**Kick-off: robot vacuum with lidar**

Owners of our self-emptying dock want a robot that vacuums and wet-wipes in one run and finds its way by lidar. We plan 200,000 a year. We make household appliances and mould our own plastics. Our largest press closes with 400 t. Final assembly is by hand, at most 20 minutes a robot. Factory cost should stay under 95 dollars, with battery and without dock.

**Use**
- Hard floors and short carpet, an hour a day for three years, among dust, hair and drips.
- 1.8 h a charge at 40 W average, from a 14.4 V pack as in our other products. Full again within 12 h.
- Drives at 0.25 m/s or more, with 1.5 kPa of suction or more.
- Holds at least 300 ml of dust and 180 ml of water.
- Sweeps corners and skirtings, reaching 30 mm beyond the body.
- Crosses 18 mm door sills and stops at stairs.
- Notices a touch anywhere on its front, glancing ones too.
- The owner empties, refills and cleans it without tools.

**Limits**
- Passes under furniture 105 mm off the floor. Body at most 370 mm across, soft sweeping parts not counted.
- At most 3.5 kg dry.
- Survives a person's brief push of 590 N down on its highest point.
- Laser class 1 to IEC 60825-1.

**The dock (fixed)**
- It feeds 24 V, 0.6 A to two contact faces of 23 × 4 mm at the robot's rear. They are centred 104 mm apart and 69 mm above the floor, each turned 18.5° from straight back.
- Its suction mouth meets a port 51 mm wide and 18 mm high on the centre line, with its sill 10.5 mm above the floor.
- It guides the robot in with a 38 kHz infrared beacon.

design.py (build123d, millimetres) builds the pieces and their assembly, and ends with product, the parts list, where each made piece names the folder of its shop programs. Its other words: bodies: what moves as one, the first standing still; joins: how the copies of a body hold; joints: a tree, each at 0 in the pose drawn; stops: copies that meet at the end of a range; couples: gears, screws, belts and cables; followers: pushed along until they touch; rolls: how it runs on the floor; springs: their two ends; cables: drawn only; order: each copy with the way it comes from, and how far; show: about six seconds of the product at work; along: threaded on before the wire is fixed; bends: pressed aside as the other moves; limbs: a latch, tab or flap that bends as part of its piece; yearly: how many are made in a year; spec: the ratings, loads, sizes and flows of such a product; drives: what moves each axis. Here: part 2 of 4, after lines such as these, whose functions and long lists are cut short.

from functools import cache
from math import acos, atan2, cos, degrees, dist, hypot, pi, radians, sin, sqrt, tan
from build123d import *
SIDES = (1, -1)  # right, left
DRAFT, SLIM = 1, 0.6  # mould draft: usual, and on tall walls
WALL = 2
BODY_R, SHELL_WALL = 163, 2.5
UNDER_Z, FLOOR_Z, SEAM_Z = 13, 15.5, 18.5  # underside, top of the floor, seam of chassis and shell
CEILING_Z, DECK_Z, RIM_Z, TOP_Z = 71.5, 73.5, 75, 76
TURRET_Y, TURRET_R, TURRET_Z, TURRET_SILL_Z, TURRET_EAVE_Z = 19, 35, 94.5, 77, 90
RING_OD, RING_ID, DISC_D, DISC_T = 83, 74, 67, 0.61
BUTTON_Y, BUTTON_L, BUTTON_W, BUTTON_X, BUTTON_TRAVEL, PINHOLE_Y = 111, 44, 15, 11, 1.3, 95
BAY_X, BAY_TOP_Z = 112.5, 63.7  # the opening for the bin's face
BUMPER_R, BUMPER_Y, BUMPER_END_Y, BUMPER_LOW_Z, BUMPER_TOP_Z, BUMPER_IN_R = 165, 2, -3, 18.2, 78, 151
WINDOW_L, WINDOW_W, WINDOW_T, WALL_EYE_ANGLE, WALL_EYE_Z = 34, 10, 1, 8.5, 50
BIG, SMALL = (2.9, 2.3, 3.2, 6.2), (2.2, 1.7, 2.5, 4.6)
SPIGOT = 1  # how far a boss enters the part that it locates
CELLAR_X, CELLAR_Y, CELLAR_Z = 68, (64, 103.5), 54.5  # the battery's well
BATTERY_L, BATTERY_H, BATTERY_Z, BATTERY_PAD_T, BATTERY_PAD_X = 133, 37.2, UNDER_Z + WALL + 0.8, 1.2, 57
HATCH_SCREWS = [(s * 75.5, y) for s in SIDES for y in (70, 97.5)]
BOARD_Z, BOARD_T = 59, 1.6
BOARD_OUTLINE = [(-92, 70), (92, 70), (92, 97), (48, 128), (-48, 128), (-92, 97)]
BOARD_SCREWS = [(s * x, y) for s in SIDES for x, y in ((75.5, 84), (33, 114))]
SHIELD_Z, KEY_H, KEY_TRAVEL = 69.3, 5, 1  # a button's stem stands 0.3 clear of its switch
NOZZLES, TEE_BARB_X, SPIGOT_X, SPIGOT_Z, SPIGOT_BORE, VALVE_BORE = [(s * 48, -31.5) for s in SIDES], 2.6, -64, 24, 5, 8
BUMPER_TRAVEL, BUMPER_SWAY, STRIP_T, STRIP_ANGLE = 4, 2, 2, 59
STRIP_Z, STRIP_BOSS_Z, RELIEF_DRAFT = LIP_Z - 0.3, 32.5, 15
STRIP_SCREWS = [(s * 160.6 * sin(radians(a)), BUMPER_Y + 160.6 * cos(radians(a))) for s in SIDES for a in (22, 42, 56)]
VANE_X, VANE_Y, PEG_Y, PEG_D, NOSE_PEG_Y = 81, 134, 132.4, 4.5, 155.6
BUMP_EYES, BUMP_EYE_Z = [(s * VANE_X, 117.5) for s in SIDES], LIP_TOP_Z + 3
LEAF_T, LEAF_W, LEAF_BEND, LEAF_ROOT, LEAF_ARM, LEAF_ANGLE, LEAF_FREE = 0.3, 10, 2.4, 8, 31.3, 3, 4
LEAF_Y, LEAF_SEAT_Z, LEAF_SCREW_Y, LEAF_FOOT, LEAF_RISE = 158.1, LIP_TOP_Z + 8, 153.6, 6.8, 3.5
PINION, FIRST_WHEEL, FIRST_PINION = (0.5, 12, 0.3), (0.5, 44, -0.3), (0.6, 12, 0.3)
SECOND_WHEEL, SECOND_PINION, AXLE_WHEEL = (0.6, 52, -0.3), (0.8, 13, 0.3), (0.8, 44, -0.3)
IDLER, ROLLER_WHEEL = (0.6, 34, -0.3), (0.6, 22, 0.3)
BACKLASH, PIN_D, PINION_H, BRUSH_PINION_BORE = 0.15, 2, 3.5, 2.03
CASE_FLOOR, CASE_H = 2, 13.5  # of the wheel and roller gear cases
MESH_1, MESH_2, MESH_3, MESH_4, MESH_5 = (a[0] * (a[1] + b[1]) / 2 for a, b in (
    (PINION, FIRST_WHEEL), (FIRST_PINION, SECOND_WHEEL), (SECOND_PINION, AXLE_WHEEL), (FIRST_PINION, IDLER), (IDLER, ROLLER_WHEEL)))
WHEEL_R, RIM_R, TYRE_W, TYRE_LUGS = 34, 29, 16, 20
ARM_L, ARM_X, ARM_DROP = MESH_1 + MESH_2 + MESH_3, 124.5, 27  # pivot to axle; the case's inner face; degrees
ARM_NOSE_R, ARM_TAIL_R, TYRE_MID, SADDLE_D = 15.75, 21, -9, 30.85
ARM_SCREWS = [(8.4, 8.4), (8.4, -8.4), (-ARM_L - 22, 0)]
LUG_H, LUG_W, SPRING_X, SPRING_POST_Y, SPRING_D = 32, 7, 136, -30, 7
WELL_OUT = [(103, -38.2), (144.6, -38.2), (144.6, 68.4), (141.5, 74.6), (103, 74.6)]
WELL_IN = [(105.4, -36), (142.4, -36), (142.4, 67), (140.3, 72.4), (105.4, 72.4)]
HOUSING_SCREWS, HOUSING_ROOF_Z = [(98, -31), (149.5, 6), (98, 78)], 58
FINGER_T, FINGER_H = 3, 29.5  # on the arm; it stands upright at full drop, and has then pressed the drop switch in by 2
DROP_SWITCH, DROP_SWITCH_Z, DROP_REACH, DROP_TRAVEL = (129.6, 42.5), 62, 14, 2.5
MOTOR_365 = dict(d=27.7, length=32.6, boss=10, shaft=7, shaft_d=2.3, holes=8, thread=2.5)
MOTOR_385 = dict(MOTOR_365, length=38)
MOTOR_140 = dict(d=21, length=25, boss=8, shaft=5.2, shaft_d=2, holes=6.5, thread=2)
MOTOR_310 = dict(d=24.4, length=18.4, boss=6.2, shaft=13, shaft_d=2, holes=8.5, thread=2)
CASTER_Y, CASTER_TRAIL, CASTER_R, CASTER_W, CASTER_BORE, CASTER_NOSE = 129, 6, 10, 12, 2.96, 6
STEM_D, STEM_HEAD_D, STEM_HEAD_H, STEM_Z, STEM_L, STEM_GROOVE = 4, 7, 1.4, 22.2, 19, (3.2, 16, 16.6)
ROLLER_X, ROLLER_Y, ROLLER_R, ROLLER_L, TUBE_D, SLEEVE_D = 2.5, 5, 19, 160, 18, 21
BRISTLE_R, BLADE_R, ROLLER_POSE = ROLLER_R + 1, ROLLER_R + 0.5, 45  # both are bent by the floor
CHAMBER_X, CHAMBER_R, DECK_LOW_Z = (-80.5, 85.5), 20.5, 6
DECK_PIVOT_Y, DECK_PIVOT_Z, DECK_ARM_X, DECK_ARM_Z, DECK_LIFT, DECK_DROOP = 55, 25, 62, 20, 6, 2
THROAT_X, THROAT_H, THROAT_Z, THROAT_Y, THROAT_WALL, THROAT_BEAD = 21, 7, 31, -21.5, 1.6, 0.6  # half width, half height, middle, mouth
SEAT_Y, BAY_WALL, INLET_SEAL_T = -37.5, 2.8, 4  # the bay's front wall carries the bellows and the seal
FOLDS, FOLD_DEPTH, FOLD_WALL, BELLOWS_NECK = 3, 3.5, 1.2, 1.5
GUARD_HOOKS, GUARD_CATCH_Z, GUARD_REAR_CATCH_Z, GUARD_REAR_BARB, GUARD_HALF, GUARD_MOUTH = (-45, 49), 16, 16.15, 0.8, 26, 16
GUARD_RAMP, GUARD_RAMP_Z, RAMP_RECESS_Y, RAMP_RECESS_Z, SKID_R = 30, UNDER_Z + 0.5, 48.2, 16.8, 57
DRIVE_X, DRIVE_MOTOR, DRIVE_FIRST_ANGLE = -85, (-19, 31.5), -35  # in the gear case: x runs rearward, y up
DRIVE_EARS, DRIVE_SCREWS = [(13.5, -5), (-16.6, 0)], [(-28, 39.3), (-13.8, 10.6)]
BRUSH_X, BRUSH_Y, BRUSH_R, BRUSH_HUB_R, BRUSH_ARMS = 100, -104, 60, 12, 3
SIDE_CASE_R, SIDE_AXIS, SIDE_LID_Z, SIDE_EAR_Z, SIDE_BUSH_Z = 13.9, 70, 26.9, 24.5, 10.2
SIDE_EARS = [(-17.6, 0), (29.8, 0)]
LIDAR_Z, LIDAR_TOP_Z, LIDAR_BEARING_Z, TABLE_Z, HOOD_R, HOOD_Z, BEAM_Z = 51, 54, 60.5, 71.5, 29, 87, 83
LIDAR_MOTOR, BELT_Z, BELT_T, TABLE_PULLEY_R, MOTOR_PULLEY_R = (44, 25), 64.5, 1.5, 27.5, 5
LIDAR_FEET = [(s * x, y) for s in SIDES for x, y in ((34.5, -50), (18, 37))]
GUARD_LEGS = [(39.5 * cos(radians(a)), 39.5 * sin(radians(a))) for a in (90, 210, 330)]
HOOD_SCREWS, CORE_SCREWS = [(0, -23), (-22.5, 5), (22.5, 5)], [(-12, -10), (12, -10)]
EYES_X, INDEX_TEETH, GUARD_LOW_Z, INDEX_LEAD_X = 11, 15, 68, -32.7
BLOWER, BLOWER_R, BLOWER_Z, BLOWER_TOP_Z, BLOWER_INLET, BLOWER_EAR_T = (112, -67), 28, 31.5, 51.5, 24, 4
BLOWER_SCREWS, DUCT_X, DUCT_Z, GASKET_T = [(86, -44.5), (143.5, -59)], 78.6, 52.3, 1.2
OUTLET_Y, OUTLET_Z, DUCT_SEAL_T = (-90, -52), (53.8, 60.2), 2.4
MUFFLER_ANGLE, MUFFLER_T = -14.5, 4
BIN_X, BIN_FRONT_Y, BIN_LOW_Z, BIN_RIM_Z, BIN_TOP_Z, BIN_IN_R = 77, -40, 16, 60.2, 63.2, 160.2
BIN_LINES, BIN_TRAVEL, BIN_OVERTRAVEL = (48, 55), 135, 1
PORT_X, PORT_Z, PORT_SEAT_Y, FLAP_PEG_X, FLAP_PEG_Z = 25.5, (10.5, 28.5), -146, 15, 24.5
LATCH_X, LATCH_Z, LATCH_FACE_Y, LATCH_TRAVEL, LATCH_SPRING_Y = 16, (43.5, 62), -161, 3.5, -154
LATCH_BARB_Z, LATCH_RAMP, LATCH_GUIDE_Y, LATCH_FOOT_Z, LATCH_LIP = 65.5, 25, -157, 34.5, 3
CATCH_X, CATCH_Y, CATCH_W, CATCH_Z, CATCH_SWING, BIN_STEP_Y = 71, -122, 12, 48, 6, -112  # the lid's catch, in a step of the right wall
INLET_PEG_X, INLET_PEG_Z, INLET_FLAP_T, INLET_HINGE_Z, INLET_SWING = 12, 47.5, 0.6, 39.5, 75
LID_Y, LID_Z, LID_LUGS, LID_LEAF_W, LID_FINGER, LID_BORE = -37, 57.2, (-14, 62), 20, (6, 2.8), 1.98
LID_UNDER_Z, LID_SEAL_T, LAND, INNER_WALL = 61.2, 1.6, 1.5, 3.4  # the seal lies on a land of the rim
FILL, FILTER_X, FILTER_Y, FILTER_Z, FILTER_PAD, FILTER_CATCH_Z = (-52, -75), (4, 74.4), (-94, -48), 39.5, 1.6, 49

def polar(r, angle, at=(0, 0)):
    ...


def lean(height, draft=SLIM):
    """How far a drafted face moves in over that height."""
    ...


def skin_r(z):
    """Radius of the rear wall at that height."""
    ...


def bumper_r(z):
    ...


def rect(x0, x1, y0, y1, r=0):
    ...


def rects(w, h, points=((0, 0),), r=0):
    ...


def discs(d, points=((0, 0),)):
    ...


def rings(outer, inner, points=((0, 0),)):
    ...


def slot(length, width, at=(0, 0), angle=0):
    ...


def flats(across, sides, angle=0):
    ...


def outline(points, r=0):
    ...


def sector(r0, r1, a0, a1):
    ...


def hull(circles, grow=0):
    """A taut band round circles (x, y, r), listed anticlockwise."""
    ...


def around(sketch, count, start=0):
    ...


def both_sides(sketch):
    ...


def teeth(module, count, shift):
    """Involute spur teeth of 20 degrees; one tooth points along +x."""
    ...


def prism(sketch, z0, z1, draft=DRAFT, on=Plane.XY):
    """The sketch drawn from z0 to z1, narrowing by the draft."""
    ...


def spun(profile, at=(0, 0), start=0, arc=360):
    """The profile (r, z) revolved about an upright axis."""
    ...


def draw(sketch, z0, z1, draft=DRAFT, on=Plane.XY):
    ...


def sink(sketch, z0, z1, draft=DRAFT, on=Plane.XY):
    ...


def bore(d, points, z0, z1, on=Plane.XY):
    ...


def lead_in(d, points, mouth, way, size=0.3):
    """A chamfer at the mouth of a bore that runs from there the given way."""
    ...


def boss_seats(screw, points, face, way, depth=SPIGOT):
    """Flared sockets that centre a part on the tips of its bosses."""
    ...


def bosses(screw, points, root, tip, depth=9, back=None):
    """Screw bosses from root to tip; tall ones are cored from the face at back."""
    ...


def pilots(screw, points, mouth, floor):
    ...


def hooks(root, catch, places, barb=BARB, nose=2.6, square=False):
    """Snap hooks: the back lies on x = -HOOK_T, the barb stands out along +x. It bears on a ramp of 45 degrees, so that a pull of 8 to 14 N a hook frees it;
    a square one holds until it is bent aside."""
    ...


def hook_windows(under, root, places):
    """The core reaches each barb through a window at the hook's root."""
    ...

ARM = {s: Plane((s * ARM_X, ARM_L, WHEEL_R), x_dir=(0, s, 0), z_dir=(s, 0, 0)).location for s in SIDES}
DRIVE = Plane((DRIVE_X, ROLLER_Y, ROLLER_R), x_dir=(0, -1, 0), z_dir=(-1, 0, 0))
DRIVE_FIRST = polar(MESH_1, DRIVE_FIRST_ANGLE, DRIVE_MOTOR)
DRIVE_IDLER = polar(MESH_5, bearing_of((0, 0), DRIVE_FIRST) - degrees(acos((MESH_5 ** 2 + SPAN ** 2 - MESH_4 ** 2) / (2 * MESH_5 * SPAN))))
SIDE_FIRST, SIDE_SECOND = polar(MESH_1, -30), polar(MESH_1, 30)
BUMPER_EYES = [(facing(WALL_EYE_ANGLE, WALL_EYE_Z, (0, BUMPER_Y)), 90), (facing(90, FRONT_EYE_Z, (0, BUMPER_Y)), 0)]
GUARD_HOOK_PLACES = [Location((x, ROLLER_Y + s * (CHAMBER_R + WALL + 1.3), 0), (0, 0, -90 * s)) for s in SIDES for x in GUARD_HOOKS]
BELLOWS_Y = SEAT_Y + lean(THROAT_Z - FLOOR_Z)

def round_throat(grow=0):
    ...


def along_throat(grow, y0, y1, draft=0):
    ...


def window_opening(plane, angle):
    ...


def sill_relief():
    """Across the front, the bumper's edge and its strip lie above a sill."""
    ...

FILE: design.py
def make_bumper():
    centre, top, inner = (0, BUMPER_Y), BUMPER_TOP_Z, lambda z: bumper_r(z) - WALL
    skid_z = DECK_Z + 0.3
    with BuildPart() as p:
        add(spun([(inner(BUMPER_LOW_Z), BUMPER_LOW_Z), (BUMPER_R, BUMPER_LOW_Z), (bumper_r(73), 73), (BUMPER_R - 3, top - 1.4), (BUMPER_IN_R + 5.5, top),
                  (BUMPER_IN_R + 0.3, top), (BUMPER_IN_R, top - 2), (BUMPER_IN_R + 5.3, top - 2.15), (BUMPER_R - 4.2, top - 3.2), (inner(72.4), 72.4)], centre))
        add(sill_relief(), mode=Mode.SUBTRACT)
        # Skids on the deck, guide pegs and bosses for the strip
        for a in (-1.2, 15, 58.2, 87.5, 92.5, 121.8, 165, 181.2):
            add(Location((*centre, 0), (0, 0, a)) * prism(rect(BUMPER_IN_R + 0.4, BUMPER_IN_R + (11.5 if a < 0 or a > 180 else 7), -1, 1), top - 1.9, skid_z))
        add(prism(rect(-180, 180, BUMPER_END_Y, 180), BUMPER_LOW_Z, 80, SLIM), mode=Mode.INTERSECT)
        draw(discs(PEG_D, [(0, NOSE_PEG_Y)] + [(s * VANE_X, PEG_Y) for s in SIDES]), top - 1.9, CEILING_Z - 0.5, 0)
        draw(discs(SMALL[3] + 0.8, STRIP_SCREWS), STRIP_BOSS_Z, STRIP_Z, SLIM)
        bore(SMALL[1], STRIP_SCREWS, STRIP_Z, STRIP_BOSS_Z - 1.5)
        for plane, angle in BUMPER_EYES:
            face = bumper_r(plane.origin.Z)
            add(window_opening(plane, angle), mode=Mode.SUBTRACT)
            sink(slot(WINDOW_L + 6, WINDOW_W + 6, angle=angle), face + 0.6, face - 0.7, 60, plane)
    return p.part


def make_window():
    with BuildPart() as p:
        extrude(slot(WINDOW_L, WINDOW_W), WINDOW_T)
    return p.part


def make_bumper_strip():
    with BuildPart() as p:
        plan = sector(154, BUMPER_R - 0.2, 90 - STRIP_ANGLE, 90 + STRIP_ANGLE) - sector(150, 158.5, 75, 105)  # cut back from the cliff sensors' view
        draw(Pos(0, BUMPER_Y) * plan, STRIP_Z, STRIP_Z - STRIP_T, 15)
        draw(both_sides(rect(VANE_X - 1.2, VANE_X + 1.2, VANE_Y, VANE_Y + 6)), STRIP_Z, BUMP_EYE_Z + 7)
        bore(SMALL[2], STRIP_SCREWS, STRIP_Z - STRIP_T, STRIP_Z)
    return p.part


def make_bumper_spring():
    """A two-armed leaf. Its middle lies on z = 0, the arms lean down (forward) and the foot stands up (rearward)."""
    r, foot_y = LEAF_BEND, -LEAF_W / 2 - LEAF_RISE
    centre = (LEAF_ROOT, -r)
    corner = [polar(r + t, 90 - LEAF_ANGLE, centre) for t in (0, LEAF_T)]
    with BuildPart() as p:
        arm = rect(0, LEAF_ROOT, 0, LEAF_T) + Pos(*centre) * sector(r, r + LEAF_T, 90 - LEAF_ANGLE, 90) + outline(
            [corner[0], polar(LEAF_ARM, -LEAF_ANGLE, corner[0]), polar(LEAF_ARM, -LEAF_ANGLE, corner[1]), corner[1]])
        draw(both_sides(arm), -LEAF_W / 2, LEAF_W / 2, 0, Plane.XZ)
        foot = rect(foot_y, 0, 0, 20, r + LEAF_T) - rect(foot_y + LEAF_T, 5, LEAF_T, 25, r)
        draw(foot & rect(-20, -LEAF_W / 2, 0, LEAF_FOOT + LEAF_T), -4.5, 4.5, 0, Plane.YZ)
        bore(SMALL[2], [(0, LEAF_Y + LEAF_T - LEAF_SCREW_Y)], 0, 12, Plane.XZ)
    return p.part


def make_battery_hatch():
    y0, y1 = CELLAR_Y
    with BuildPart() as p:
        draw(rect(-80.7, 80.7, y0 - 2.3, y1 + 2.3, 3), UNDER_Z + WALL, UNDER_Z)
        draw(rects(132, 1.5, [(0, y0 + 2.8), (0, y1 - 2.8)]), UNDER_Z + WALL, UNDER_Z + WALL + 3)
        bore(BIG[2], HATCH_SCREWS, UNDER_Z, UNDER_Z + WALL)
    return p.part


def make_battery_pad():
    with BuildPart() as p:
        extrude(rects(14, 18, r=2), BATTERY_PAD_T)
    return p.part


def make_main_board():
    with BuildPart() as p:
        extrude(outline(BOARD_OUTLINE), BOARD_T, dir=(0, 0, 1))
        bore(BIG[2], BOARD_SCREWS, 0, BOARD_T)
    return p.part


def make_board_shield():
    seat = BOARD_Z + BOARD_T
    with BuildPart() as p:
        plan = outline(BOARD_OUTLINE, 4)
        draw(plan, SHIELD_Z - 2, SHIELD_Z + 1.4)
        sink(Sketch([Face(plan.face().outer_wire().offset_2d(-1.4))]), SHIELD_Z - 2, SHIELD_Z)
        draw(discs(9.2, BOARD_SCREWS), SHIELD_Z, seat)
        sink(discs(6.6, BOARD_SCREWS), SHIELD_Z + 1.4, seat + 1.4)
        bore(BIG[2], BOARD_SCREWS, seat, seat + 1.4)
        sink(slot(BUTTON_L + 9, BUTTON_W + 9, (0, BUTTON_Y)) - discs(11, BOARD_SCREWS), SHIELD_Z, SHIELD_Z + 1.4, 0)
        bore(4, [(0, PINHOLE_Y)], SHIELD_Z, SHIELD_Z + 1.4)
    return p.part


# ---------------------------------------------------------------- gears

def make_pinion():
    """Pressed on the knurled shaft of a wheel or roller motor."""
    with BuildPart() as p:
        extrude(teeth(*PINION), PINION_H)
        bore(MOTOR_365["shaft_d"] - 0.05, [(0, 0)], 0, PINION_H)
        lead_in(MOTOR_365["shaft_d"] - 0.05, [(0, 0)], 0, 1)
    return p.part


def make_brush_pinion():
    """Set with retaining compound: a press would drive 800 N through the small motor's bushes."""
    with BuildPart() as p:
        extrude(teeth(*PINION), PINION_H)
        bore(BRUSH_PINION_BORE, [(0, 0)], 0, PINION_H)
        lead_in(BRUSH_PINION_BORE, [(0, 0)], PINION_H, -1)
    return p.part


def gear_wheel(gear, z0, z1, hub=0, web=2):
    """A row of teeth, thinned to a web between its rim and hub."""
    draw(teeth(*gear), z0, z1, 0)
    if hub:
        for face, way in ((z0, 1), (z1, -1)):
            sink(rings(gear[0] * (gear[1] - 3) - 3.4, hub), face, face + way * (z1 - z0 - web) / 2, 5)


def make_first_gear():
    with BuildPart() as p:
        gear_wheel(FIRST_WHEEL, 3.25, 6.75, 9.2)
        gear_wheel(FIRST_PINION, 6.75, CASE_H - 0.2)
        draw(discs(4.6), 3.25, CASE_FLOOR + 0.1)
        bore(PIN_D + 0.15, [(0, 0)], 0, CASE_H)
    return p.part


def make_second_gear():
    with BuildPart() as p:
        gear_wheel(SECOND_WHEEL, 9, 12.8, 13)
        sink(rings(14, 6), 12.8, 11.9, 5)
        gear_wheel(SECOND_PINION, CASE_FLOOR + 0.1, 9)
        draw(discs(5), 12.8, CASE_H - 0.2)
        bore(PIN_D + 0.15, [(0, 0)], 0, CASE_H)
    return p.part


def make_axle_gear():
    """The last wheel of the train, in one with the axle: a bearing seat and a hexagon on one side, a journal on the other."""
    with BuildPart() as p:
        gear_wheel(AXLE_WHEEL, 2.6, 8.5, 9.6, 2.5)
        draw(discs(9.6), 2.6, 0)
        draw(discs(8.04), 0, -4.4, 0)
        draw(discs(8.04), -4.4, -4.9, 20)
        draw(flats(6.6, 6), -4.9, -12.8, SLIM)
        draw(discs(6), 8.5, CASE_H - 0.3, SLIM)
        bore(BIG[1], [(0, 0)], -12.8, -3.5)
        sink(discs(3.4), CASE_H, -2, SLIM)
    return p.part


def make_idler():
    with BuildPart() as p:
        gear_wheel(IDLER, 7.3, 12.3, 5.4)
        draw(discs(4.4), 7.3, CASE_FLOOR + 0.1, SLIM)
        draw(discs(4.6), 12.3, CASE_H - 0.2)
        bore(PIN_D + 0.15, [(0, 0)], 0, CASE_H)
    return p.part


def make_roller_gear():
    with BuildPart() as p:
        gear_wheel(ROLLER_WHEEL, 7.3, 12.3)
        draw(discs(9), 7.3, CASE_FLOOR + 0.1)
        draw(discs(7), CASE_FLOOR + 0.1, -5.1, SLIM)
        draw(flats(4.8, 4, 45), -5.1, -11.5, 3)  # tapered, so that the roller tilts off it
        draw(discs(9), 12.3, CASE_H - 0.2)
        draw(discs(7), CASE_H - 0.2, CASE_H + WALL, SLIM)
        sink(discs(3.8), CASE_H + WALL, -3, SLIM)
        bore(2, [(0, 0)], -11.5, -5)
    return p.part


def make_brush_gear():
    with BuildPart() as p:
        gear_wheel(FIRST_WHEEL, 0, 2.5)
        gear_wheel(PINION, -3.2, 0)
        bore(PIN_D + 0.15, [(0, 0)], -3.2, 2.5)
    return p.part


def make_brush_shaft():
    with BuildPart() as p:
        gear_wheel(FIRST_WHEEL, 17.7, 20.4)
        draw(discs(9.5), 17.7, 17.35)
        draw(discs(7), 17.35, SIDE_BUSH_Z - 1, SLIM)
        draw(flats(4.8, 4, 45), SIDE_BUSH_Z - 1, 5.9, SLIM)
        add(spun([(0, 7), (1.95, 7), (1.95, 4.55), (2.2, 4.3), (2.2, 4.1), (1.6, 3.1), (0, 3.1)]))  # a peg, whose barb of 45 degrees holds the hub until it is pulled
        sink(rects(8, 1.8), 3, SIDE_BUSH_Z - 1, SLIM)  # splits peg and square, so that they spring
        sink(discs(3.6), 20.4, 11)
    return p.part


# ---------------------------------------------------------------- wheel modules

ARM_HULL = [(0, 0, ARM_NOSE_R), (-ARM_L, 0, ARM_TAIL_R)]
ARM_PINS = [(-MESH_1, 0), (-MESH_1 - MESH_2, 0)]


def arm_outline():
    return hull(ARM_HULL) + discs(6, ARM_SCREWS[2:])


def motor_seat(motor, at, angle, z0, z1):
    bore(motor["boss"] + 0.1, [at], z0, z1)
    bore(motor["thread"] + 0.2, [polar(s * motor["holes"], angle, at) for s in SIDES], z0, z1)


def pin_seats(points, inner, outer, floor):
    """Blind seats in a cover, so that the gears' pins can't walk out."""
    draw(discs(4.4, points), outer, floor + 1)
    bore(PIN_D + 0.05, points, inner, floor)


@cache
def make_right_arm():
    """The gear case is the swing arm. It pivots about the motor, whose sleeve is its inner trunnion."""
    axle = [(-ARM_L, 0)]
    with BuildPart() as p:
        draw(arm_outline(), CASE_H, 0)
        root = outline([(-16, 15.5), (0, 12), (8, 12), (9.3, 18.5), (LUG_W / 2, 20.8), (-LUG_W / 2, 20.8)])  # spreads the spring's pull along the wall
        draw(rect(-LUG_W / 2, LUG_W / 2, 13, LUG_H + 3.2, 1.5) + root, CASE_H, CASE_H - 4)
        draw(Rot(0, 0, -ARM_DROP) * rect(-FINGER_T / 2, FINGER_T / 2, 13, FINGER_H), CASE_H, 2.5, SLIM)
        draw(rects(2.6, 2 * ARM_NOSE_R + 4) - rects(3, 2 * ARM_NOSE_R - 3), CASE_H, WELL_IN[0][0] + 0.35 - ARM_X, SLIM)  # thrust ribs, which bear on the well's inner wall
        sink(hull(ARM_HULL, -1.8), CASE_H, CASE_FLOOR)
        bosses(SMALL, ARM_SCREWS[:2], CASE_FLOOR, CASE_H, 11)
        pilots(SMALL, ARM_SCREWS[2:], CASE_H, CASE_FLOOR)
        add(spun([(14, 0), (15.5, 0), (15.27, -22), (14.25, -22)]))
        draw(discs(20, axle), 0, -6.5)
        sink(discs(16.3, axle), CASE_FLOOR, -2)
        lead_in(16.3, axle, CASE_FLOOR, -1, 0.6)
        sink(discs(16.12, axle), -2, -2.6, 10)
        bore(15.94, axle, -2, -5)
        bore(13.5, axle, -5, -6.5)
        draw(discs(4.4, ARM_PINS[1:]), 0, -1.2)
        bore(PIN_D - 0.02, ARM_PINS, 0, CASE_FLOOR)
        lead_in(PIN_D - 0.02, ARM_PINS, CASE_FLOOR, -1)
        bore(2.6, [(0, LUG_H)], CASE_H - 4, CASE_H)
        motor_seat(MOTOR_365, (0, 0), 90, 0, CASE_FLOOR)
    return p.part


def make_left_arm():
    with BuildPart() as p:
        add(make_right_arm())
        mirror(about=Plane.YZ, mode=Mode.REPLACE)
    return p.part


def make_arm_cover():
    top = CASE_H + WALL
    with BuildPart() as p:
        draw(arm_outline(), CASE_H, top)
        draw(rings(9.4, 6.2, [(-ARM_L, 0)]), CASE_H, 9)
        draw(discs(11), top, 17.7)
        draw(discs(8), 17.7, 20.3)
        sink(discs(4.8), CASE_H, 18.8)
        pin_seats(ARM_PINS, CASE_H, top, 16.1)
        lead_in(PIN_D + 0.05, ARM_PINS, CASE_H, 1, 0.4)
        lead_in(6.3, [(-ARM_L, 0)], 9, 1, 0.5)
        bore(SMALL[2], ARM_SCREWS, CASE_H, top)
    return p.part


def make_wheel():
    z0, z1, r = TYRE_MID - TYRE_W / 2, TYRE_MID + TYRE_W / 2, RIM_R
    with BuildPart() as p:
        add(spun([(0, -15), (r - 2.2, -15), (r - 2.1, z0), (r - 0.1, z0), (r, TYRE_MID - 1.6), (r + 0.8, TYRE_MID - 1), (r + 0.8, TYRE_MID), (r, TYRE_MID + 0.6),
                  (r - 0.1, z1), (r - 2, z1), (r - 2.2, -13), (5.3, -13), (5.2, -5), (0, -5)]))
        draw(around(rect(4.8, r - 1.8, -0.7, 0.7), 6), -13, -7.2)
        sink(flats(6.7, 6), -5, -13, SLIM)
        sink(flats(7.5, 6), -5, -5.6, 40)
        bore(BIG[2], [(0, 0)], -15, -13)
    return p.part


def make_tyre():
    half, r = TYRE_W / 2, RIM_R
    lug = sector(r + 2, WHEEL_R, -5.5, 5.5)
    with BuildPart() as p:
        add(spun([(r - 0.1, -half), (r + 2.8, -half), (r + 3, 0), (r + 2.8, half), (r - 0.1, half), (r, 0.6), (r + 0.8, 0), (r + 0.8, -1), (r, -1.6)]))
        draw(around(lug, TYRE_LUGS), 0, half - 0.3, SLIM)
        draw(around(lug, TYRE_LUGS), 0, 0.3 - half, SLIM)  # in line with the first half, to hook a sill's straight edge
    return p.part


@cache
def make_right_wheel_housing():
    roof, (x0, y0), x1 = HOUSING_ROOF_Z, WELL_OUT[0], ARM_X + 2.6
    drop, lug_x = radians(ARM_DROP), (ARM_X + CASE_H - 4.6, ARM_X + CASE_H + 0.6)
    slot_end = ARM_L - LUG_W / 2 / cos(drop) - (roof - WHEEL_R) * tan(drop)  # the lug meets it at full drop
    arch = lambda r, x_in, x_out: prism(discs(2 * r, [(0, WHEEL_R)]), x_in, x_out, 0, Plane.YZ)
    with BuildPart() as p:
        draw(outline(WELL_OUT), WHEEL_R, roof, SLIM)
        add(prism(rect(x0, x1, y0, -y0), WHEEL_R, 80, SLIM) & arch(WHEEL_R + 3.1, 0, 200))
        for x, y in HOUSING_SCREWS:
            wall = (x0 + 1.5, min(y, 72)) if x < ARM_X else (WELL_OUT[1][0] - 1.5, y)
            draw(hull([(x, y, 4.7), (*wall, 2)]), WHEEL_R, WHEEL_R + SPIGOT + WALL)
        draw(discs(4.2, [(SPRING_X, SPRING_POST_Y)]), roof, WHEEL_R + LUG_H + 5, SLIM)
        draw(rects(1.8, 15, [(SPRING_X, SPRING_POST_Y + 2)]), roof, roof + 3.7)
        bosses(SMALL, [DROP_SWITCH], roof, DROP_SWITCH_Z, 5.2)
        sink(outline(WELL_IN), WHEEL_R, roof - WALL, SLIM)
        add(prism(rect(WELL_IN[0][0], x1 - WALL, y0 + 2.2, -y0 - 2.2), WHEEL_R, 80, SLIM) & arch(WHEEL_R + 1.2, 0, 200), mode=Mode.SUBTRACT)
        draw(rect(ARM_X + 11, ARM_X + 15.5, -4, 4), roof - WALL, WHEEL_R + ARM_TAIL_R + 0.05)  # the arm's upper stop
        sink(rect(*lug_x, slot_end, ARM_L) + rect(ARM_X + 1.9, lug_x[1], ARM_L - FINGER_T / 2 - 0.5, 71.3), roof - WALL, roof, 0)
        bore(SADDLE_D, [(0, 0)], -23, -17, Plane(ARM[1]))
        bore(8.3, [(0, 0)], 17, 21, Plane(ARM[1]))
        boss_seats(BIG, HOUSING_SCREWS, WHEEL_R, 1)
        bore(BIG[2], HOUSING_SCREWS, WHEEL_R, WHEEL_R + SPIGOT + WALL)
    return p.part


def make_left_wheel_housing():
    with BuildPart() as p:
        add(make_right_wheel_housing())
        mirror(about=Plane.YZ, mode=Mode.REPLACE)
    return p.part


# ---------------------------------------------------------------- caster

def axle_hole(side, reach=25):
    """One half of the fork's cross hole, with its lead-in."""
    r = CASTER_BORE / 2
    return Plane((0, -CASTER_TRAIL, CASTER_R), z_dir=(side, 0, 0)) * spun([(0, CASTER_W / 2), (r, CASTER_W / 2), (r, 14.1), (r + 1.5, 19.7), (r + 1.5, reach), (0, reach)])


def caster_ramp(inset=0):
    """The room ahead of the fork's nose, which carries the chassis' ramp on down to the roller."""
    y = CASTER_NOSE - inset * sqrt(2)
    return prism(outline([(y, 6), (y + 20, 6), (y + 20, 26)]), -20, 20, 0, Plane.YZ)


def make_caster_fork():
    gap, y0, y1 = CASTER_W / 2 + 0.4, -CASTER_TRAIL - CASTER_R - 0.8, -CASTER_TRAIL + CASTER_R + 0.8
    top = STEM_Z + 2
    with BuildPart() as p:
        add(spun([(0, 6), (12, 6), (16.2, 9), (19, 15), (19.5, top), (0, top)]) - caster_ramp())
        add(spun([(0, 8), (11.3, 8), (14.6, 10.4), (17, 15.5), (17.5, top), (0, top)]) - caster_ramp(WALL) - prism(rect(-gap - 2.2, gap + 2.2, -25, y1 + 2.2), 6, top, SLIM),
            mode=Mode.SUBTRACT)
        draw(discs(8.5), top, 27.4)
        sink(rect(-gap, gap, y0, y1, 1), 6, STEM_Z, SLIM)
        bore(STEM_D - 0.05, [(0, 0)], STEM_Z, 28)
        lead_in(STEM_D - 0.05, [(0, 0)], STEM_Z, 1)
        add([axle_hole(s) for s in SIDES], mode=Mode.SUBTRACT)
    return p.part


def make_caster_roller():
    half, r = CASTER_W / 2, CASTER_R
    side = [(1.6, half), (3.4, half), (3.5, 1.1), (r - 3, 1.1), (r - 2.9, half), (r - 1.3, half), (r - 0.45, half - 2.2), (r - 0.1, 1.8)]
    with BuildPart() as p:
        add(spun(side + [(r, 0)] + [(x, -z) for x, z in side[::-1]]))
    return p.part


def make_caster_stem():
    r, (d, z0, z1) = STEM_D / 2, STEM_GROOVE
    with BuildPart() as p:
        add(spun([(0, -STEM_HEAD_H), (STEM_HEAD_D / 2, -STEM_HEAD_H), (STEM_HEAD_D / 2, 0), (r, 0), (r, z0), (d / 2, z0), (d / 2, z1), (r, z1),
                  (r, STEM_L - 0.4), (r - 0.4, STEM_L), (0, STEM_L)]))
    return p.part


# ---------------------------------------------------------------- brush deck and roller

def arch_section(r):
    """The roller chamber seen from its end: an arch on drafted legs."""
    a, b = polar(r, DRAFT, (ROLLER_Y, ROLLER_R)), polar(r, 180 - DRAFT, (ROLLER_Y, ROLLER_R))
    spread = lean(a[1] - DECK_LOW_Z, DRAFT)
    with BuildSketch() as s:
        with BuildLine():
            ThreePointArc(a, (ROLLER_Y, ROLLER_R + r), b)
            Polyline(b, (b[0] - spread, DECK_LOW_Z), (a[0] + spread, DECK_LOW_Z), a)
        make_face()
    return s.sketch


def deck_arms():
    return both_sides(rect(DECK_ARM_X - 1.7, DECK_ARM_X + 1.7, ROLLER_Y + CHAMBER_R + 0.6, DECK_PIVOT_Y + 3.5))


def throat_passage():
    return along_throat(0.2, THROAT_Y, 0, SLIM)


def drive_pilots():
    return prism(discs(SMALL[1] + 0.08, DRIVE_EARS), 1, -5, SLIM, DRIVE)


def make_brush_deck():
    (x0, x1), outer = CHAMBER_X, CHAMBER_R + WALL
    vault = lambda r, a, b: prism(arch_section(r), -100, 100, 0, Plane.YZ) & prism(rect(a, b, -50, 50), DECK_LOW_Z, 60, SLIM)
    lift = radians(DECK_LIFT)
    stop_z = DECK_PIVOT_Z + (LIDAR_Z - DECK_PIVOT_Z - (DECK_PIVOT_Y - ROLLER_Y + 2) * sin(lift)) / cos(lift)  # meets the lidar's base
    with BuildPart() as p:
        add(vault(outer, DRIVE_X, x1 + WALL))
        crest = THROAT_Y + THROAT_BEAD  # the bellows' collar lies behind this bead
        add(along_throat(THROAT_WALL, crest, ROLLER_Y))
        add([along_throat(THROAT_WALL + THROAT_BEAD, crest, crest + s * THROAT_BEAD, 45) for s in SIDES])
        web = THROAT_X + THROAT_WALL + 0.7  # fills the corner between throat and vault
        add(prism(rect(-web, web, -30, ROLLER_Y), DECK_LOW_Z, THROAT_Z, SLIM) & prism(rect(-30, 30, ROLLER_Y - outer - 0.6, 30), THROAT_Z, DECK_LOW_Z, SLIM))
        draw(deck_arms(), DECK_ARM_Z, DECK_PIVOT_Z + 5)
        for s in SIDES:
            draw(discs(5, [(DECK_PIVOT_Y, DECK_PIVOT_Z)]), s * DECK_ARM_X, s * (DECK_ARM_X + 6), 0, Plane.YZ)
        draw(rect(x1, x1 + 8.2, ROLLER_Y - 8.2, ROLLER_Y + 8.2), DECK_LOW_Z, ROLLER_R + 8.1, SLIM)
        draw(rect(-26, -23, ROLLER_Y - 2, ROLLER_Y + 2), ROLLER_R + CHAMBER_R + 1, stop_z)
        add([place * prism(rect(0.1, 2, -6, 6), DECK_LOW_Z, GUARD_CATCH_Z + 0.1, SLIM) for place in GUARD_HOOK_PLACES])
        add(vault(CHAMBER_R, x0, x1), mode=Mode.SUBTRACT)
        add(throat_passage(), mode=Mode.SUBTRACT)
        sink(rect(x1 - 2, x1 + 6.3, ROLLER_Y - 6.25, ROLLER_Y + 6.25), DECK_LOW_Z, ROLLER_R + 6, SLIM)
        bore(11.2, [(0, 0)], 1, -5, DRIVE)
        add(drive_pilots(), mode=Mode.SUBTRACT)
    return p.part


def make_pivot_cap():
    with BuildPart() as p:
        draw(rect(-8.8, 3.8, -4.5, 4.5, 1.5), 0, WALL)
        bore(BIG[2], [(0, 0)], 0, WALL)
    return p.part


def guard_ramp_plan():
    foot = ROLLER_Y + GUARD_HALF - 0.7
    return DRIVE_X + 3.5, CHAMBER_X[1] + 5.2, foot, foot + (GUARD_RAMP_Z - DECK_LOW_Z + WALL) / tan(radians(GUARD_RAMP))

def make_roller_guard():
    """The deck rides on its two skids, and its ramp leads a sill from the chassis' underside down to the tyres."""
    (x0, x1), low, (left, right, foot, tip) = CHAMBER_X, DECK_LOW_Z - WALL, guard_ramp_plan()
    with BuildPart() as p:
        draw(rect(DRIVE_X + 0.5, x1 + 8.2, ROLLER_Y - GUARD_HALF, ROLLER_Y + GUARD_HALF, 3), DECK_LOW_Z, low, 20)
        draw(outline([(foot, low), (tip, GUARD_RAMP_Z), (tip, GUARD_RAMP_Z + 1.9), (foot + 0.2, DECK_LOW_Z), (foot - 1, DECK_LOW_Z - 1)]), left, right, 0, Plane.YZ)
        skids = rects(3, 2 * GUARD_HALF, [(x, ROLLER_Y) for x in (x0 - 1.5, x1 + 3)])
        add(prism(skids, low, 0, 3) & prism(discs(2 * SKID_R, [(ROLLER_Y, SKID_R)]), -100, 100, 0, Plane.YZ))
        sink(rect(x0 + 0.6, x1 - 0.6, ROLLER_Y - GUARD_MOUTH, ROLLER_Y + GUARD_MOUTH, 1.5), low, DECK_LOW_Z, 0)
        draw(rect(x1 + 1.5, x1 + 4.5, ROLLER_Y - 5, ROLLER_Y + 5), DECK_LOW_Z, ROLLER_R - 6)  # traps the bearing block
        draw(rects(1.6, 2.8, [(x, ROLLER_Y + s * 18.6) for x in (x0 + 1.05, x1 - 1.05) for s in SIDES]), DECK_LOW_Z, DECK_LOW_Z + 3)  # pegs in the chamber's corners
        hooks(DECK_LOW_Z, GUARD_CATCH_Z, GUARD_HOOK_PLACES[:2])  # a pull on the ramp frees the front pair
        hooks(DECK_LOW_Z, GUARD_REAR_CATCH_Z, GUARD_HOOK_PLACES[2:], GUARD_REAR_BARB, square=True)  # the guard then swings down and off the rear pair
        hook_windows(low, DECK_LOW_Z, GUARD_HOOK_PLACES)
    return p.part


def scraper_section():
    """A foot under the guard, with a thin lip that wipes the floor behind the roller."""
    tip = WALL - DECK_LOW_Z
    return [(0, 0), (-5, 0), (-5, -1), (-1.5, -1), (-1.2, tip), (-0.4, tip)]


def make_scraper():
    with BuildPart() as p:
        draw(outline(scraper_section()), -ROLLER_L / 2, ROLLER_L / 2, 0, Plane.YZ)
    return p.part


def bellows_length():
    return ROLLER_Y - CHAMBER_R - WALL - 0.9 - BELLOWS_Y


def make_bellows():
    """Its neck is buttoned into the bay's wall, and its collar is stretched over the bead on the deck's throat."""
    wall, first, last = BAY_WALL - 2 * (BELLOWS_Y - SEAT_Y), 3.2, THROAT_Y + 2 * THROAT_BEAD - BELLOWS_Y
    root, half = THROAT_WALL - 0.2, (last - first) / FOLDS / 2
    slope = degrees(atan2(FOLD_DEPTH, half))
    with BuildPart() as p:
        draw(round_throat(BELLOWS_NECK + 1.5), 0, -0.9)
        draw(round_throat(BELLOWS_NECK + 0.1), 0, wall, 0)
        draw(round_throat(root + FOLD_WALL), wall, bellows_length(), 0)
        for k in range(FOLDS):
            crest = first + (2 * k + 1) * half
            for s in SIDES:
                draw(round_throat(root + FOLD_DEPTH + FOLD_WALL), crest, crest + s * half, slope)
            for s in SIDES:
                sink(round_throat(root + FOLD_DEPTH), crest, crest + s * half, slope)
        sink(round_throat(root), last, bellows_length(), 0)
        sink(round_throat(0.4), -0.9, first, 0)
    return p.part


def make_inlet_seal():
    with BuildPart() as p:
        extrude(round_throat(7.8) - round_throat(3.1), INLET_SEAL_T)
    return p.part


def drive_outline(grow=0):
    return hull([(0, 0, 10.2), (*DRIVE_IDLER, 13.3), (*DRIVE_MOTOR, 15.5)], grow)


def make_roller_gear_case():
    with BuildPart() as p:
        draw(drive_outline(), 0, CASE_H)
        draw(hull([(*DRIVE_EARS[0], 3.2), (0, 3, 9), (*DRIVE_EARS[1], 3.2), (0, -1, 9)]), 0, CASE_FLOOR)
        sink(drive_outline(-2), CASE_H, CASE_FLOOR)
        bosses(SMALL, DRIVE_SCREWS, CASE_FLOOR, CASE_H, 11)
        draw(discs(11), 0, -3.8)
        sink(discs(7.25), CASE_FLOOR, -3.8, SLIM)
        bore(PIN_D - 0.03, [DRIVE_FIRST, DRIVE_IDLER], 0, CASE_FLOOR)
        lead_in(PIN_D - 0.03, [DRIVE_FIRST, DRIVE_IDLER], CASE_FLOOR, -1)
        bore(SMALL[2], DRIVE_EARS, 0, CASE_FLOOR)
        motor_seat(MOTOR_385, DRIVE_MOTOR, DRIVE_FIRST_ANGLE + 90, 0, CASE_FLOOR)
    return p.part


def make_roller_gear_cover():
    with BuildPart() as p:
        draw(drive_outline(-0.2), CASE_H, CASE_H + WALL)
        bore(7.2, [(0, 0)], CASE_H, CASE_H + WALL)
        pin_seats([DRIVE_FIRST, DRIVE_IDLER], CASE_H, CASE_H + WALL, 16.1)
        lead_in(PIN_D + 0.05, [DRIVE_FIRST, DRIVE_IDLER], CASE_H, 1, 0.4)
        bore(SMALL[2], DRIVE_SCREWS, CASE_H, CASE_H + WALL)
    return p.part


def make_roller_tube():
    with BuildPart() as p:
        extrude(rings(TUBE_D, TUBE_D - 2 * WALL), ROLLER_L / 2, both=True)
    return p.part


def make_roller_blades():
    half, sweep = ROLLER_L / 2, 4
    vee = outline([(-sweep - 0.8, -half), (-sweep + 0.8, -half), (sweep + 0.8, 0), (-sweep + 0.8, half), (-sweep - 0.8, half), (sweep - 0.8, 0)])
    with BuildPart() as p:
        for turn in (0, 180):
            add(Rot(0, 0, turn) * prism(vee, 0, BRISTLE_R, 0, Plane.YZ))
        add(prism(discs(2 * BLADE_R), -half, half, 0), mode=Mode.INTERSECT)
        draw(discs(SLEEVE_D), -half, half, 0)
        bore(TUBE_D, [(0, 0)], -half, half)
    return p.part


def roller_end():
    add(spun([(0, 0), (12, 0), (12.05, -2), (0, -2)]))
    draw(discs(TUBE_D - 2 * WALL - 0.03), 0, 9, SLIM)


def make_roller_drive_end():
    with BuildPart() as p:
        roller_end()
        sink(flats(5.2, 4, 45), -2, 5.5, SLIM)
        sink(discs(5.6), 9, 7)
        sink(around(rect(4, 5.6, -1.6, 1.6, 0.5), 4), 9, 0, SLIM)
    return p.part


def make_roller_idle_end():
    with BuildPart() as p:
        roller_end()
        sink(rings(10.6, 6.6), 9, 0)
        draw(discs(4.9), -2, -3.2)
        bore(2.97, [(0, 0)], -3.5, 5.5)
        lead_in(2.97, [(0, 0)], -3.2, 1)
    return p.part


def make_bearing_block():
    with BuildPart() as p:
        draw(rects(11.9, 11.9, r=1), 0, 5.5, SLIM)
        bore(6.94, [(0, 0)], 0, 3)
        lead_in(6.94, [(0, 0)], 0, 1)
        bore(5.4, [(0, 0)], 3, 4.3)
    return p.part


# ---------------------------------------------------------------- side brushes

def side_outline(grow=0):
    return hull([(0, 0, SIDE_CASE_R), (*SIDE_FIRST, SIDE_CASE_R), (*SIDE_SECOND, SIDE_CASE_R)], grow)


def side_flange():
    return side_outline() + hull([(*SIDE_EARS[0], 3.4), (5, 0, 6)]) + hull([(*SIDE_EARS[1], 3.4), (5, 0, 6)])


def make_side_gear_case():
    floor = FLOOR_Z + 1.8
    with BuildPart() as p:
        draw(side_flange(), SIDE_LID_Z, SIDE_EAR_Z, 0)
        draw(side_outline(), SIDE_EAR_Z, FLOOR_Z)
        sink(side_outline(-1.7), SIDE_LID_Z, floor)
        draw(discs(11.1), FLOOR_Z, SIDE_BUSH_Z)
        sink(discs(7.25), floor, SIDE_BUSH_Z, SLIM)
        for point, top in ((SIDE_FIRST, 20.6), (SIDE_SECOND, 17.6)):
            draw(discs(4.3, [point]), floor, top)
            bore(PIN_D - 0.03, [point], FLOOR_Z, top)
            lead_in(PIN_D - 0.03, [point], top, -1)
        bore(BIG[2], SIDE_EARS, SIDE_EAR_Z, SIDE_LID_Z)
    return p.part


def make_side_gear_lid():
    top = SIDE_LID_Z + WALL
    with BuildPart() as p:
        draw(side_flange(), SIDE_LID_Z, top)
        for point, mouth in ((SIDE_FIRST, 26.6), (SIDE_SECOND, 23.6)):
            draw(discs(4.3, [point]), SIDE_LID_Z, mouth)
            pin_seats([point], mouth, top, FLOOR_Z + 14.1)
            lead_in(PIN_D + 0.05, [point], mouth, 1)
        bore(BIG[2], SIDE_EARS, SIDE_LID_Z, top)
        motor_seat(MOTOR_140, (0, 0), 60, SIDE_LID_Z, top)
    return p.part


def make_felt_washer():
    with BuildPart() as p:
        extrude(rings(13.5, 7.2), 1.2)
    return p.part


def make_brush_hub():
    top, r = SIDE_BUSH_Z - 1, BRUSH_HUB_R
    with BuildPart() as p:
        add(spun([(2.7, 4.5), (2.8, 2.6), (r - 3.5, 2.6), (r - 1, 4), (r, 6.5), (r + 0.05, top), (0, top), (0, 4.5)]))
        sink(around(sector(5.6, r - 2.2, 200 / BRUSH_ARMS / 2 + 3, 360 / BRUSH_ARMS - 200 / BRUSH_ARMS / 2 - 3), BRUSH_ARMS), top, 4.8)
        sink(around(rect(5.6, r + 1, -2, 2), BRUSH_ARMS), top, 6.2, 0)
        sink(flats(4.9, 4, 45), top, 5.8, SLIM)
        bore(4, [(0, 0)], 4.5, 5.8)  # the shaft's barb catches under its edge
    return p.part


def make_bristle_arm():
    """A bundle of nylon bristles in its moulded sleeve."""
    root, knee = (BRUSH_HUB_R + 1, 7.6), (29, 3.6)
    with BuildPart() as p:
        draw(outline([(5.6, 6.2), (root[0], 6.2), (knee[0] - 0.3, knee[1] - 1.4), (knee[0] + 0.3, knee[1] + 1.4), (root[0] + 0.4, 9), (5.6, 9)]), -2, 2, 0, Plane.XZ)
        for k in range(-3, 4):
            start, tip = Vector(knee[0] - 2, 0.4 * k, knee[1] + 0.5 + 0.25 * (-1) ** k), Vector(BRUSH_R - abs(k) * 0.15, 2 * k, 0.55)
            add(Solid.make_cylinder(0.55, (tip - start).length, Plane(start, z_dir=tip - start)))
    return p.part


# ---------------------------------------------------------------- lidar

def belt_band(outside, inside=0):
    wheels = [(0, 0, TABLE_PULLEY_R), (*LIDAR_MOTOR, MOTOR_PULLEY_R)]
    return hull(wheels, outside) - hull(wheels, inside)


def make_lidar_base():
    """A tub. The turret's guard stands on its ring wall, which also fences off the leads, and ribbed arms take a person's weight to the feet."""
    top, seat, ring = LIDAR_TOP_Z, LIDAR_BEARING_Z, RING_ID / 2
    arms = [[(0, 0, 12), (*point, 5.5)] for point in LIDAR_FEET]
    with BuildPart() as p:
        plan = discs(2 * ring) + hull([(0, 0, 22), (*LIDAR_MOTOR, 13)]) + [hull(arm) for arm in arms] + [hull([(0, 0, 12), (*point, 3.1 if point[1] > 0 else 3.9)]) for point in GUARD_LEGS]
        draw(plan, LIDAR_Z, top)
        draw(rings(2 * ring - 0.4, 2 * ring - 4.8), top, GUARD_LOW_Z, SLIM)
        slope = spun([(0, top), (67, top), (67, top + 3), (ring, GUARD_LOW_Z - 1), (0, GUARD_LOW_Z - 1)])
        add([prism(hull(arm, -0.1) - hull(arm, -2.1) - discs(2 * ring - 3), top, GUARD_LOW_Z, SLIM) & slope for arm in arms])
        sink(belt_band(BELT_T + 1.8, -1.8), GUARD_LOW_Z, BELT_Z - 2.5)
        add(spun([(0, LIDAR_Z), (14.3, LIDAR_Z), (14.15, seat), (12.46, seat), (12.46, seat + 3), (12.38, seat + 6.6), (12, seat + 7), (0, seat + 7)]))
        sink(discs(21.3), LIDAR_Z, seat + 7)
        boss_seats(BIG, LIDAR_FEET, LIDAR_Z, 1)
        boss_seats(SMALL, GUARD_LEGS[1:], top, -1)
        bore(BIG[2], LIDAR_FEET + [(INDEX_LEAD_X, 0)], LIDAR_Z, top)
        bore(SMALL[2], GUARD_LEGS, LIDAR_Z, top)
        motor_seat(MOTOR_310, LIDAR_MOTOR, 120, LIDAR_Z, top)
    return p.part


def pulley_groove(r):
    return [(r + 1.5, BELT_Z - 2.4), (r + 1.5, BELT_Z - 1.3), (r, BELT_Z - 0.9), (r, BELT_Z + 0.9), (r + 1.5, BELT_Z + 1.3), (r + 1.5, BELT_Z + 2.4)]


def make_turntable():
    seat, under, r = LIDAR_BEARING_Z + 7, TABLE_Z - WALL, TABLE_PULLEY_R
    with BuildPart() as p:
        add(spun([(7, TABLE_Z), (7, under), (16.9, under), (17, seat), (18.54, seat), (18.54, seat - 3), (18.62, LIDAR_BEARING_Z + 0.4), (19, LIDAR_BEARING_Z),
                  (20.5, LIDAR_BEARING_Z), (20.65, under), (r - 2, under), (r - 1.85, BELT_Z - 2.4), *pulley_groove(r)[:-1], (HOOD_R - 0.1, TABLE_Z)]))
        tooth = 180 / INDEX_TEETH  # one is half as wide, and marks the scan's zero
        draw(around(sector(r - 1.6, r + 0.2, -tooth / 2, tooth / 2), INDEX_TEETH) - sector(r - 2, r + 1, 0, tooth), BELT_Z - 2.4, 57.5)
        bosses(SMALL, HOOD_SCREWS, TABLE_Z, HOOD_Z, 6.5, under)
        bosses(SMALL, CORE_SCREWS, TABLE_Z, TABLE_Z + 4.5, 4.5 + WALL)
    return p.part


def make_lidar_hood():
    with BuildPart() as p:
        draw(discs(2 * HOOD_R), TABLE_Z, HOOD_Z + 1.6)
        chamfer(p.faces().sort_by(Axis.Z)[-1].edges(), 0.6)
        sink(discs(2 * HOOD_R - 3.2), TABLE_Z, HOOD_Z)
        bore(SMALL[2], HOOD_SCREWS, HOOD_Z, HOOD_Z + 1.6)
        sink(discs(7.4, [(s * EYES_X, BEAM_Z - 0.5) for s in SIDES]), -31, -22, DRAFT, Plane.XZ)
    return p.part


def make_lidar_pulley():
    with BuildPart() as p:
        add(spun([(0.98, 57.3), (1.3, 57), (2.6, 57), (2.7, BELT_Z - 2.4), *pulley_groove(MOTOR_PULLEY_R), (3.4, BELT_Z + 2.4), (3.3, BELT_Z + 0.5), (0.98, BELT_Z + 0.5)]))
    return p.part


def make_turret_guard():
    r, low = TURRET_R, GUARD_LOW_Z
    flank = lambda z: r + lean(TURRET_EAVE_Z - z, DRAFT)
    with BuildPart() as p:
        add(spun([(0, TURRET_Z), (r - 1.2, TURRET_Z), (r - 0.05, TURRET_Z - 1.4), (r, TURRET_EAVE_Z), (r - 2, TURRET_EAVE_Z), (r - 2.1, TURRET_Z - WALL), (0, TURRET_Z - WALL)]))
        add(spun([(flank(low), low), (RING_ID / 2 - 0.15, low), (RING_ID / 2 - 0.3, TURRET_SILL_Z), (flank(TURRET_SILL_Z), TURRET_SILL_Z)]))
        post = spun([(r - 2.9, low), (flank(low) + 0.5, low), (flank(low) + 0.5, TURRET_SILL_Z - 1), (flank(TURRET_SILL_Z), TURRET_SILL_Z), (r, TURRET_EAVE_Z),
                     (r - 1.9, TURRET_Z - WALL), (r - 3.5, TURRET_Z - WALL)])
        add(post & prism(around(rect(25, 40, -4, 4), 4, 45), TURRET_Z, low, SLIM))
        draw(around(rect(flank(low) + 0.3, 42.2, -2.7, 2.7, 1), len(GUARD_LEGS), 90), low, low + 2)
        bosses(SMALL, GUARD_LEGS[:1], low, LIDAR_TOP_Z, 8, low + 2)
        bosses(SMALL, GUARD_LEGS[1:], low, LIDAR_TOP_Z - SPIGOT, 8.5, low + 2)  # the rear two locate it
    return p.part


def make_turret_disc():
    with BuildPart() as p:
        extrude(discs(DISC_D), DISC_T)
    return p.part


# ---------------------------------------------------------------- air duct

def duct_passage():
    (y0, y1), (z0, z1) = OUTLET_Y, OUTLET_Z
    return Solid.make_loft([(Plane.YZ.offset(DUCT_X) * rect(y0, y1, z0, z1 + 1)).wire(),
                            (Plane.YZ.offset(BLOWER[0] + 13) * rect(BLOWER[1] - 13, y1 - 1, z0 + 0.6, z1 + 0.4)).wire()], True)


def make_duct():
    (y0, y1), (z0, z1), (x, y) = OUTLET_Y, OUTLET_Z, BLOWER
    with BuildPart() as p:
        draw(outline([(DUCT_X, y0 - 1.8), (x + 14.8, y - 14.5), (x + 14.8, y1 + 0.8), (DUCT_X, y1 + 1.8)]), DUCT_Z, z1 + 2.6)
        draw(rect(DUCT_X, DUCT_X + 1.6, y0 - 3, y1 + 3), DUCT_Z, z1 + 3, 0)
        draw(rect(DUCT_X, DUCT_X + 1.6, y0 - 3, y1 + 3), DUCT_Z, z0 - 3, 0)
        draw(discs(BLOWER_INLET + 10, [BLOWER]) + hull([(*BLOWER_SCREWS[0], 3.8), (90, -58, 6)]) + hull([(*BLOWER_SCREWS[1], 3.8), (120, -65, 9)]), DUCT_Z, DUCT_Z + 1.5)
        draw(discs(7, BLOWER_SCREWS), DUCT_Z, BLOWER_TOP_Z)
        draw(discs(5.4, BLOWER_SCREWS), BLOWER_TOP_Z, BLOWER_TOP_Z - SPIGOT, 8)  # they enter the blower's ears
        add(duct_passage(), mode=Mode.SUBTRACT)
        bore(BLOWER_INLET, [BLOWER], DUCT_Z, z0 + 1)
        bore(BIG[2], BLOWER_SCREWS, BLOWER_TOP_Z - SPIGOT, z0)
    return p.part


def make_blower_gasket():
    with BuildPart() as p:
        extrude(rings(BLOWER_INLET + 9, BLOWER_INLET + 1), GASKET_T)
    return p.part


def make_duct_seal():
    w, h = OUTLET_Y[1] - OUTLET_Y[0], OUTLET_Z[1] - OUTLET_Z[0]
    with BuildPart() as p:
        extrude(rects(w + 6, h + 6, r=1) - rects(w, h, r=1), DUCT_SEAL_T)
    return p.part


def make_muffler():
    """It lines the shell where the blower's jet strikes, beside the grille."""
    with BuildPart() as p:
        extrude(rects(12, 28, r=1), MUFFLER_T)
    return p.part


# ---------------------------------------------------------------- bin, tank and mop

def port_mouth():
    z0, z1 = PORT_Z
    return prism(rect(-PORT_X, PORT_X, z0, z1, 0.8), BODY_R + 1, -PORT_SEAT_Y, SLIM, Plane.XZ)


def port_window():
    return prism(rect(-22, 22, PORT_Z[0] + 2, FLAP_PEG_Z - 3, 1), -PORT_SEAT_Y, -PORT_SEAT_Y - INNER_WALL - 0.7, 0, Plane.XZ)


def flap_holes():
    return prism(discs(3, [(s * FLAP_PEG_X, FLAP_PEG_Z) for s in SIDES]), -PORT_SEAT_Y, -PORT_SEAT_Y - INNER_WALL - 0.7, 0, Plane.XZ)


def dust_room(grow=0):
    """Its plan at the rim, beside the tank and round the latch's pocket and the lid's catch."""
    room = rect(INNER_WALL - PORT_X - WALL - grow, BIN_X - WALL + grow, -170, BIN_FRONT_Y - WALL + grow, 2) & discs(2 * (BIN_IN_R - 0.3 - LAND + grow))
    return room - rect(-40, PORT_X + INNER_WALL - grow, -175, PORT_SEAT_Y + INNER_WALL - grow) - rect(CATCH_X - 3 + grow, 90, -175, BIN_STEP_Y + WALL - grow)


def tank_room(grow=0):
    """Its plan at the rim, which leaves a land all round for the lid's weld."""
    return rect(WALL - BIN_X - grow, grow - PORT_X - WALL, -170, BIN_FRONT_Y - WALL + grow, 2 + grow / 2) & discs(2 * (BIN_IN_R - 0.3 - LAND + grow))


def front_holes(front):
    """The inlet, the holes for its flap's pegs, and the water valve's seat."""
    holes = Pos(0, THROAT_Z) * round_throat() + discs(3, [(s * INLET_PEG_X, INLET_PEG_Z) for s in SIDES]) + discs(VALVE_BORE, [(SPIGOT_X, SPIGOT_Z)])
    return prism(holes, -BIN_FRONT_Y + 2.6, -front, 0, Plane.XZ)


def lid_lugs():
    return [(x - 3, x + 3) for x in LID_LUGS]


def make_bin():
    inner, wall_x, (z0, z1) = discs(2 * BIN_IN_R), PORT_X + WALL, PORT_Z
    with BuildPart() as p:
        # The curved face with its two lines, the tub behind it, and the port's lip
        face = [(BIN_IN_R + 0.55, UNDER_Z), (BODY_R - 1.2, UNDER_Z), (skin_r(FLOOR_Z), FLOOR_Z)]
        for z in BIN_LINES:
            face += [(skin_r(z), z - 0.9), (skin_r(z) - 0.55, z - 0.2), (skin_r(z) - 0.55, z + 0.2), (skin_r(z), z + 0.5)]
        add(spun(face + [(skin_r(BIN_TOP_Z), BIN_TOP_Z), (BIN_IN_R + 0.1, BIN_TOP_Z), (BIN_IN_R, BIN_RIM_Z)], start=-140, arc=100))
        add(prism(outline([(1.6 - BAY_X, -170), (BAY_X - 1.6, -170), (BAY_X + 0.6, -100), (-BAY_X - 0.6, -100)]), UNDER_Z, BIN_TOP_Z, SLIM), mode=Mode.INTERSECT)
        add(prism(rect(-BIN_X, BIN_X, -170, BIN_FRONT_Y, 3) - rect(CATCH_X, 90, -175, BIN_STEP_Y), BIN_RIM_Z, BIN_LOW_Z, SLIM) & prism(discs(2 * BIN_IN_R + 2), 0, 70, 0))
        add(prism(rect(-wall_x, wall_x, -170, -128, 1), BIN_LOW_Z, z0 - WALL, SLIM) & prism(discs(2 * BODY_R + 0.2), 0, 70, 0))

        # The nose's chamfer and the ledge for the lid's catch
        sink(outline([(BIN_FRONT_Y - 3, BIN_LOW_Z), (BIN_FRONT_Y, BIN_LOW_Z), (BIN_FRONT_Y, BIN_LOW_Z + 2.4)]), -BIN_X, BIN_X, 0, Plane.YZ)
        sink(rect(CATCH_X - 1.35, CATCH_X + 3, CATCH_Y - CATCH_W / 2 - 2, CATCH_Y + CATCH_W / 2 + 2), BIN_LOW_Z, CATCH_Z, SLIM)

        # Dust room, tank, the latch's pocket with its guides, and the sump before the port
        sink(dust_room(), BIN_RIM_Z, BIN_LOW_Z + WALL, SLIM)
        sink(tank_room(), BIN_RIM_Z, BIN_LOW_Z + WALL, SLIM)
        sink((rect(-PORT_X, PORT_X, -170, PORT_SEAT_Y) & inner) - both_sides(rect(PORT_X - 4, PORT_X + 1, -170, LATCH_GUIDE_Y)), BIN_RIM_Z, z1 + WALL, SLIM)
        sink(rect(WALL - PORT_X, PORT_X - WALL, PORT_SEAT_Y + INNER_WALL + 0.5, -130), BIN_LOW_Z + WALL, z0, SLIM)
        draw(discs(4, [(0, LATCH_SPRING_Y)]), z1 + WALL, z1 + 8)
        for x0, x1 in lid_lugs():
            draw(discs(5.6, [(LID_Y, LID_Z)]) + rect(BIN_FRONT_Y - 1, LID_Y, LID_Z - 2.8, LID_Z + 2.8), x0, x1, 0, Plane.YZ)
            bore(LID_BORE, [(LID_Y, LID_Z)], x0, x1, Plane.YZ)

        # Openings: port, latch
        add([port_mouth(), port_window(), flap_holes(), front_holes(BIN_FRONT_Y)], mode=Mode.SUBTRACT)
        sink(rect(-LATCH_X - 1.5, LATCH_X + 1.5, LATCH_Z[0] - LATCH_TRAVEL, 80, 5), 155, 170, 0, Plane.XZ)
        sink(rect(BIN_X - 4, BIN_X + 2, OUTLET_Y[0] - 1.6, OUTLET_Y[1] + 1.6), BIN_RIM_Z, OUTLET_Z[0] - 1.5, SLIM)
    return p.part


def make_tank_lid():
    wall_x = PORT_X + WALL
    with BuildPart() as p:
        plan = (rect(-BIN_X, BIN_X, -170, BIN_FRONT_Y, 3) & (rect(-90, 1.6 - wall_x, -175, 0) + rect(-wall_x, PORT_X + 1.6, -175, PORT_SEAT_Y + 1.6))) & discs(2 * BIN_IN_R - 0.2)
        draw(plan - rect(-LATCH_X - 0.5, LATCH_X + 0.5, -175, PORT_SEAT_Y + 0.4), BIN_RIM_Z, BIN_TOP_Z)
        draw(tank_room(-0.3) - tank_room(-1.7), BIN_RIM_Z, BIN_RIM_Z - 2)
        dish = [(*FILL, 10.5), (FILL[0], FILL[1] - 16, 7)]  # with room for a finger at the plug's tab
        draw(hull(dish, 2), BIN_RIM_Z, BIN_TOP_Z - 4.5)
        sink(hull(dish), BIN_TOP_Z, BIN_TOP_Z - 2)
        bore(14, [FILL], BIN_TOP_Z - 4.5, BIN_TOP_Z)
    return p.part


def make_fill_plug():
    with BuildPart() as p:
        draw(hull([(0, 0, 9.5), (0, -10, 4)]), 0, 1.8, 0)
        add(spun([(5.2, 0), (7.3, 0), (7.3, -3.4), (6.5, -4.5), (5.3, -4.5)]))
        bore(1.3, [(0, 0)], 0, 1.8)  # vent
    return p.part
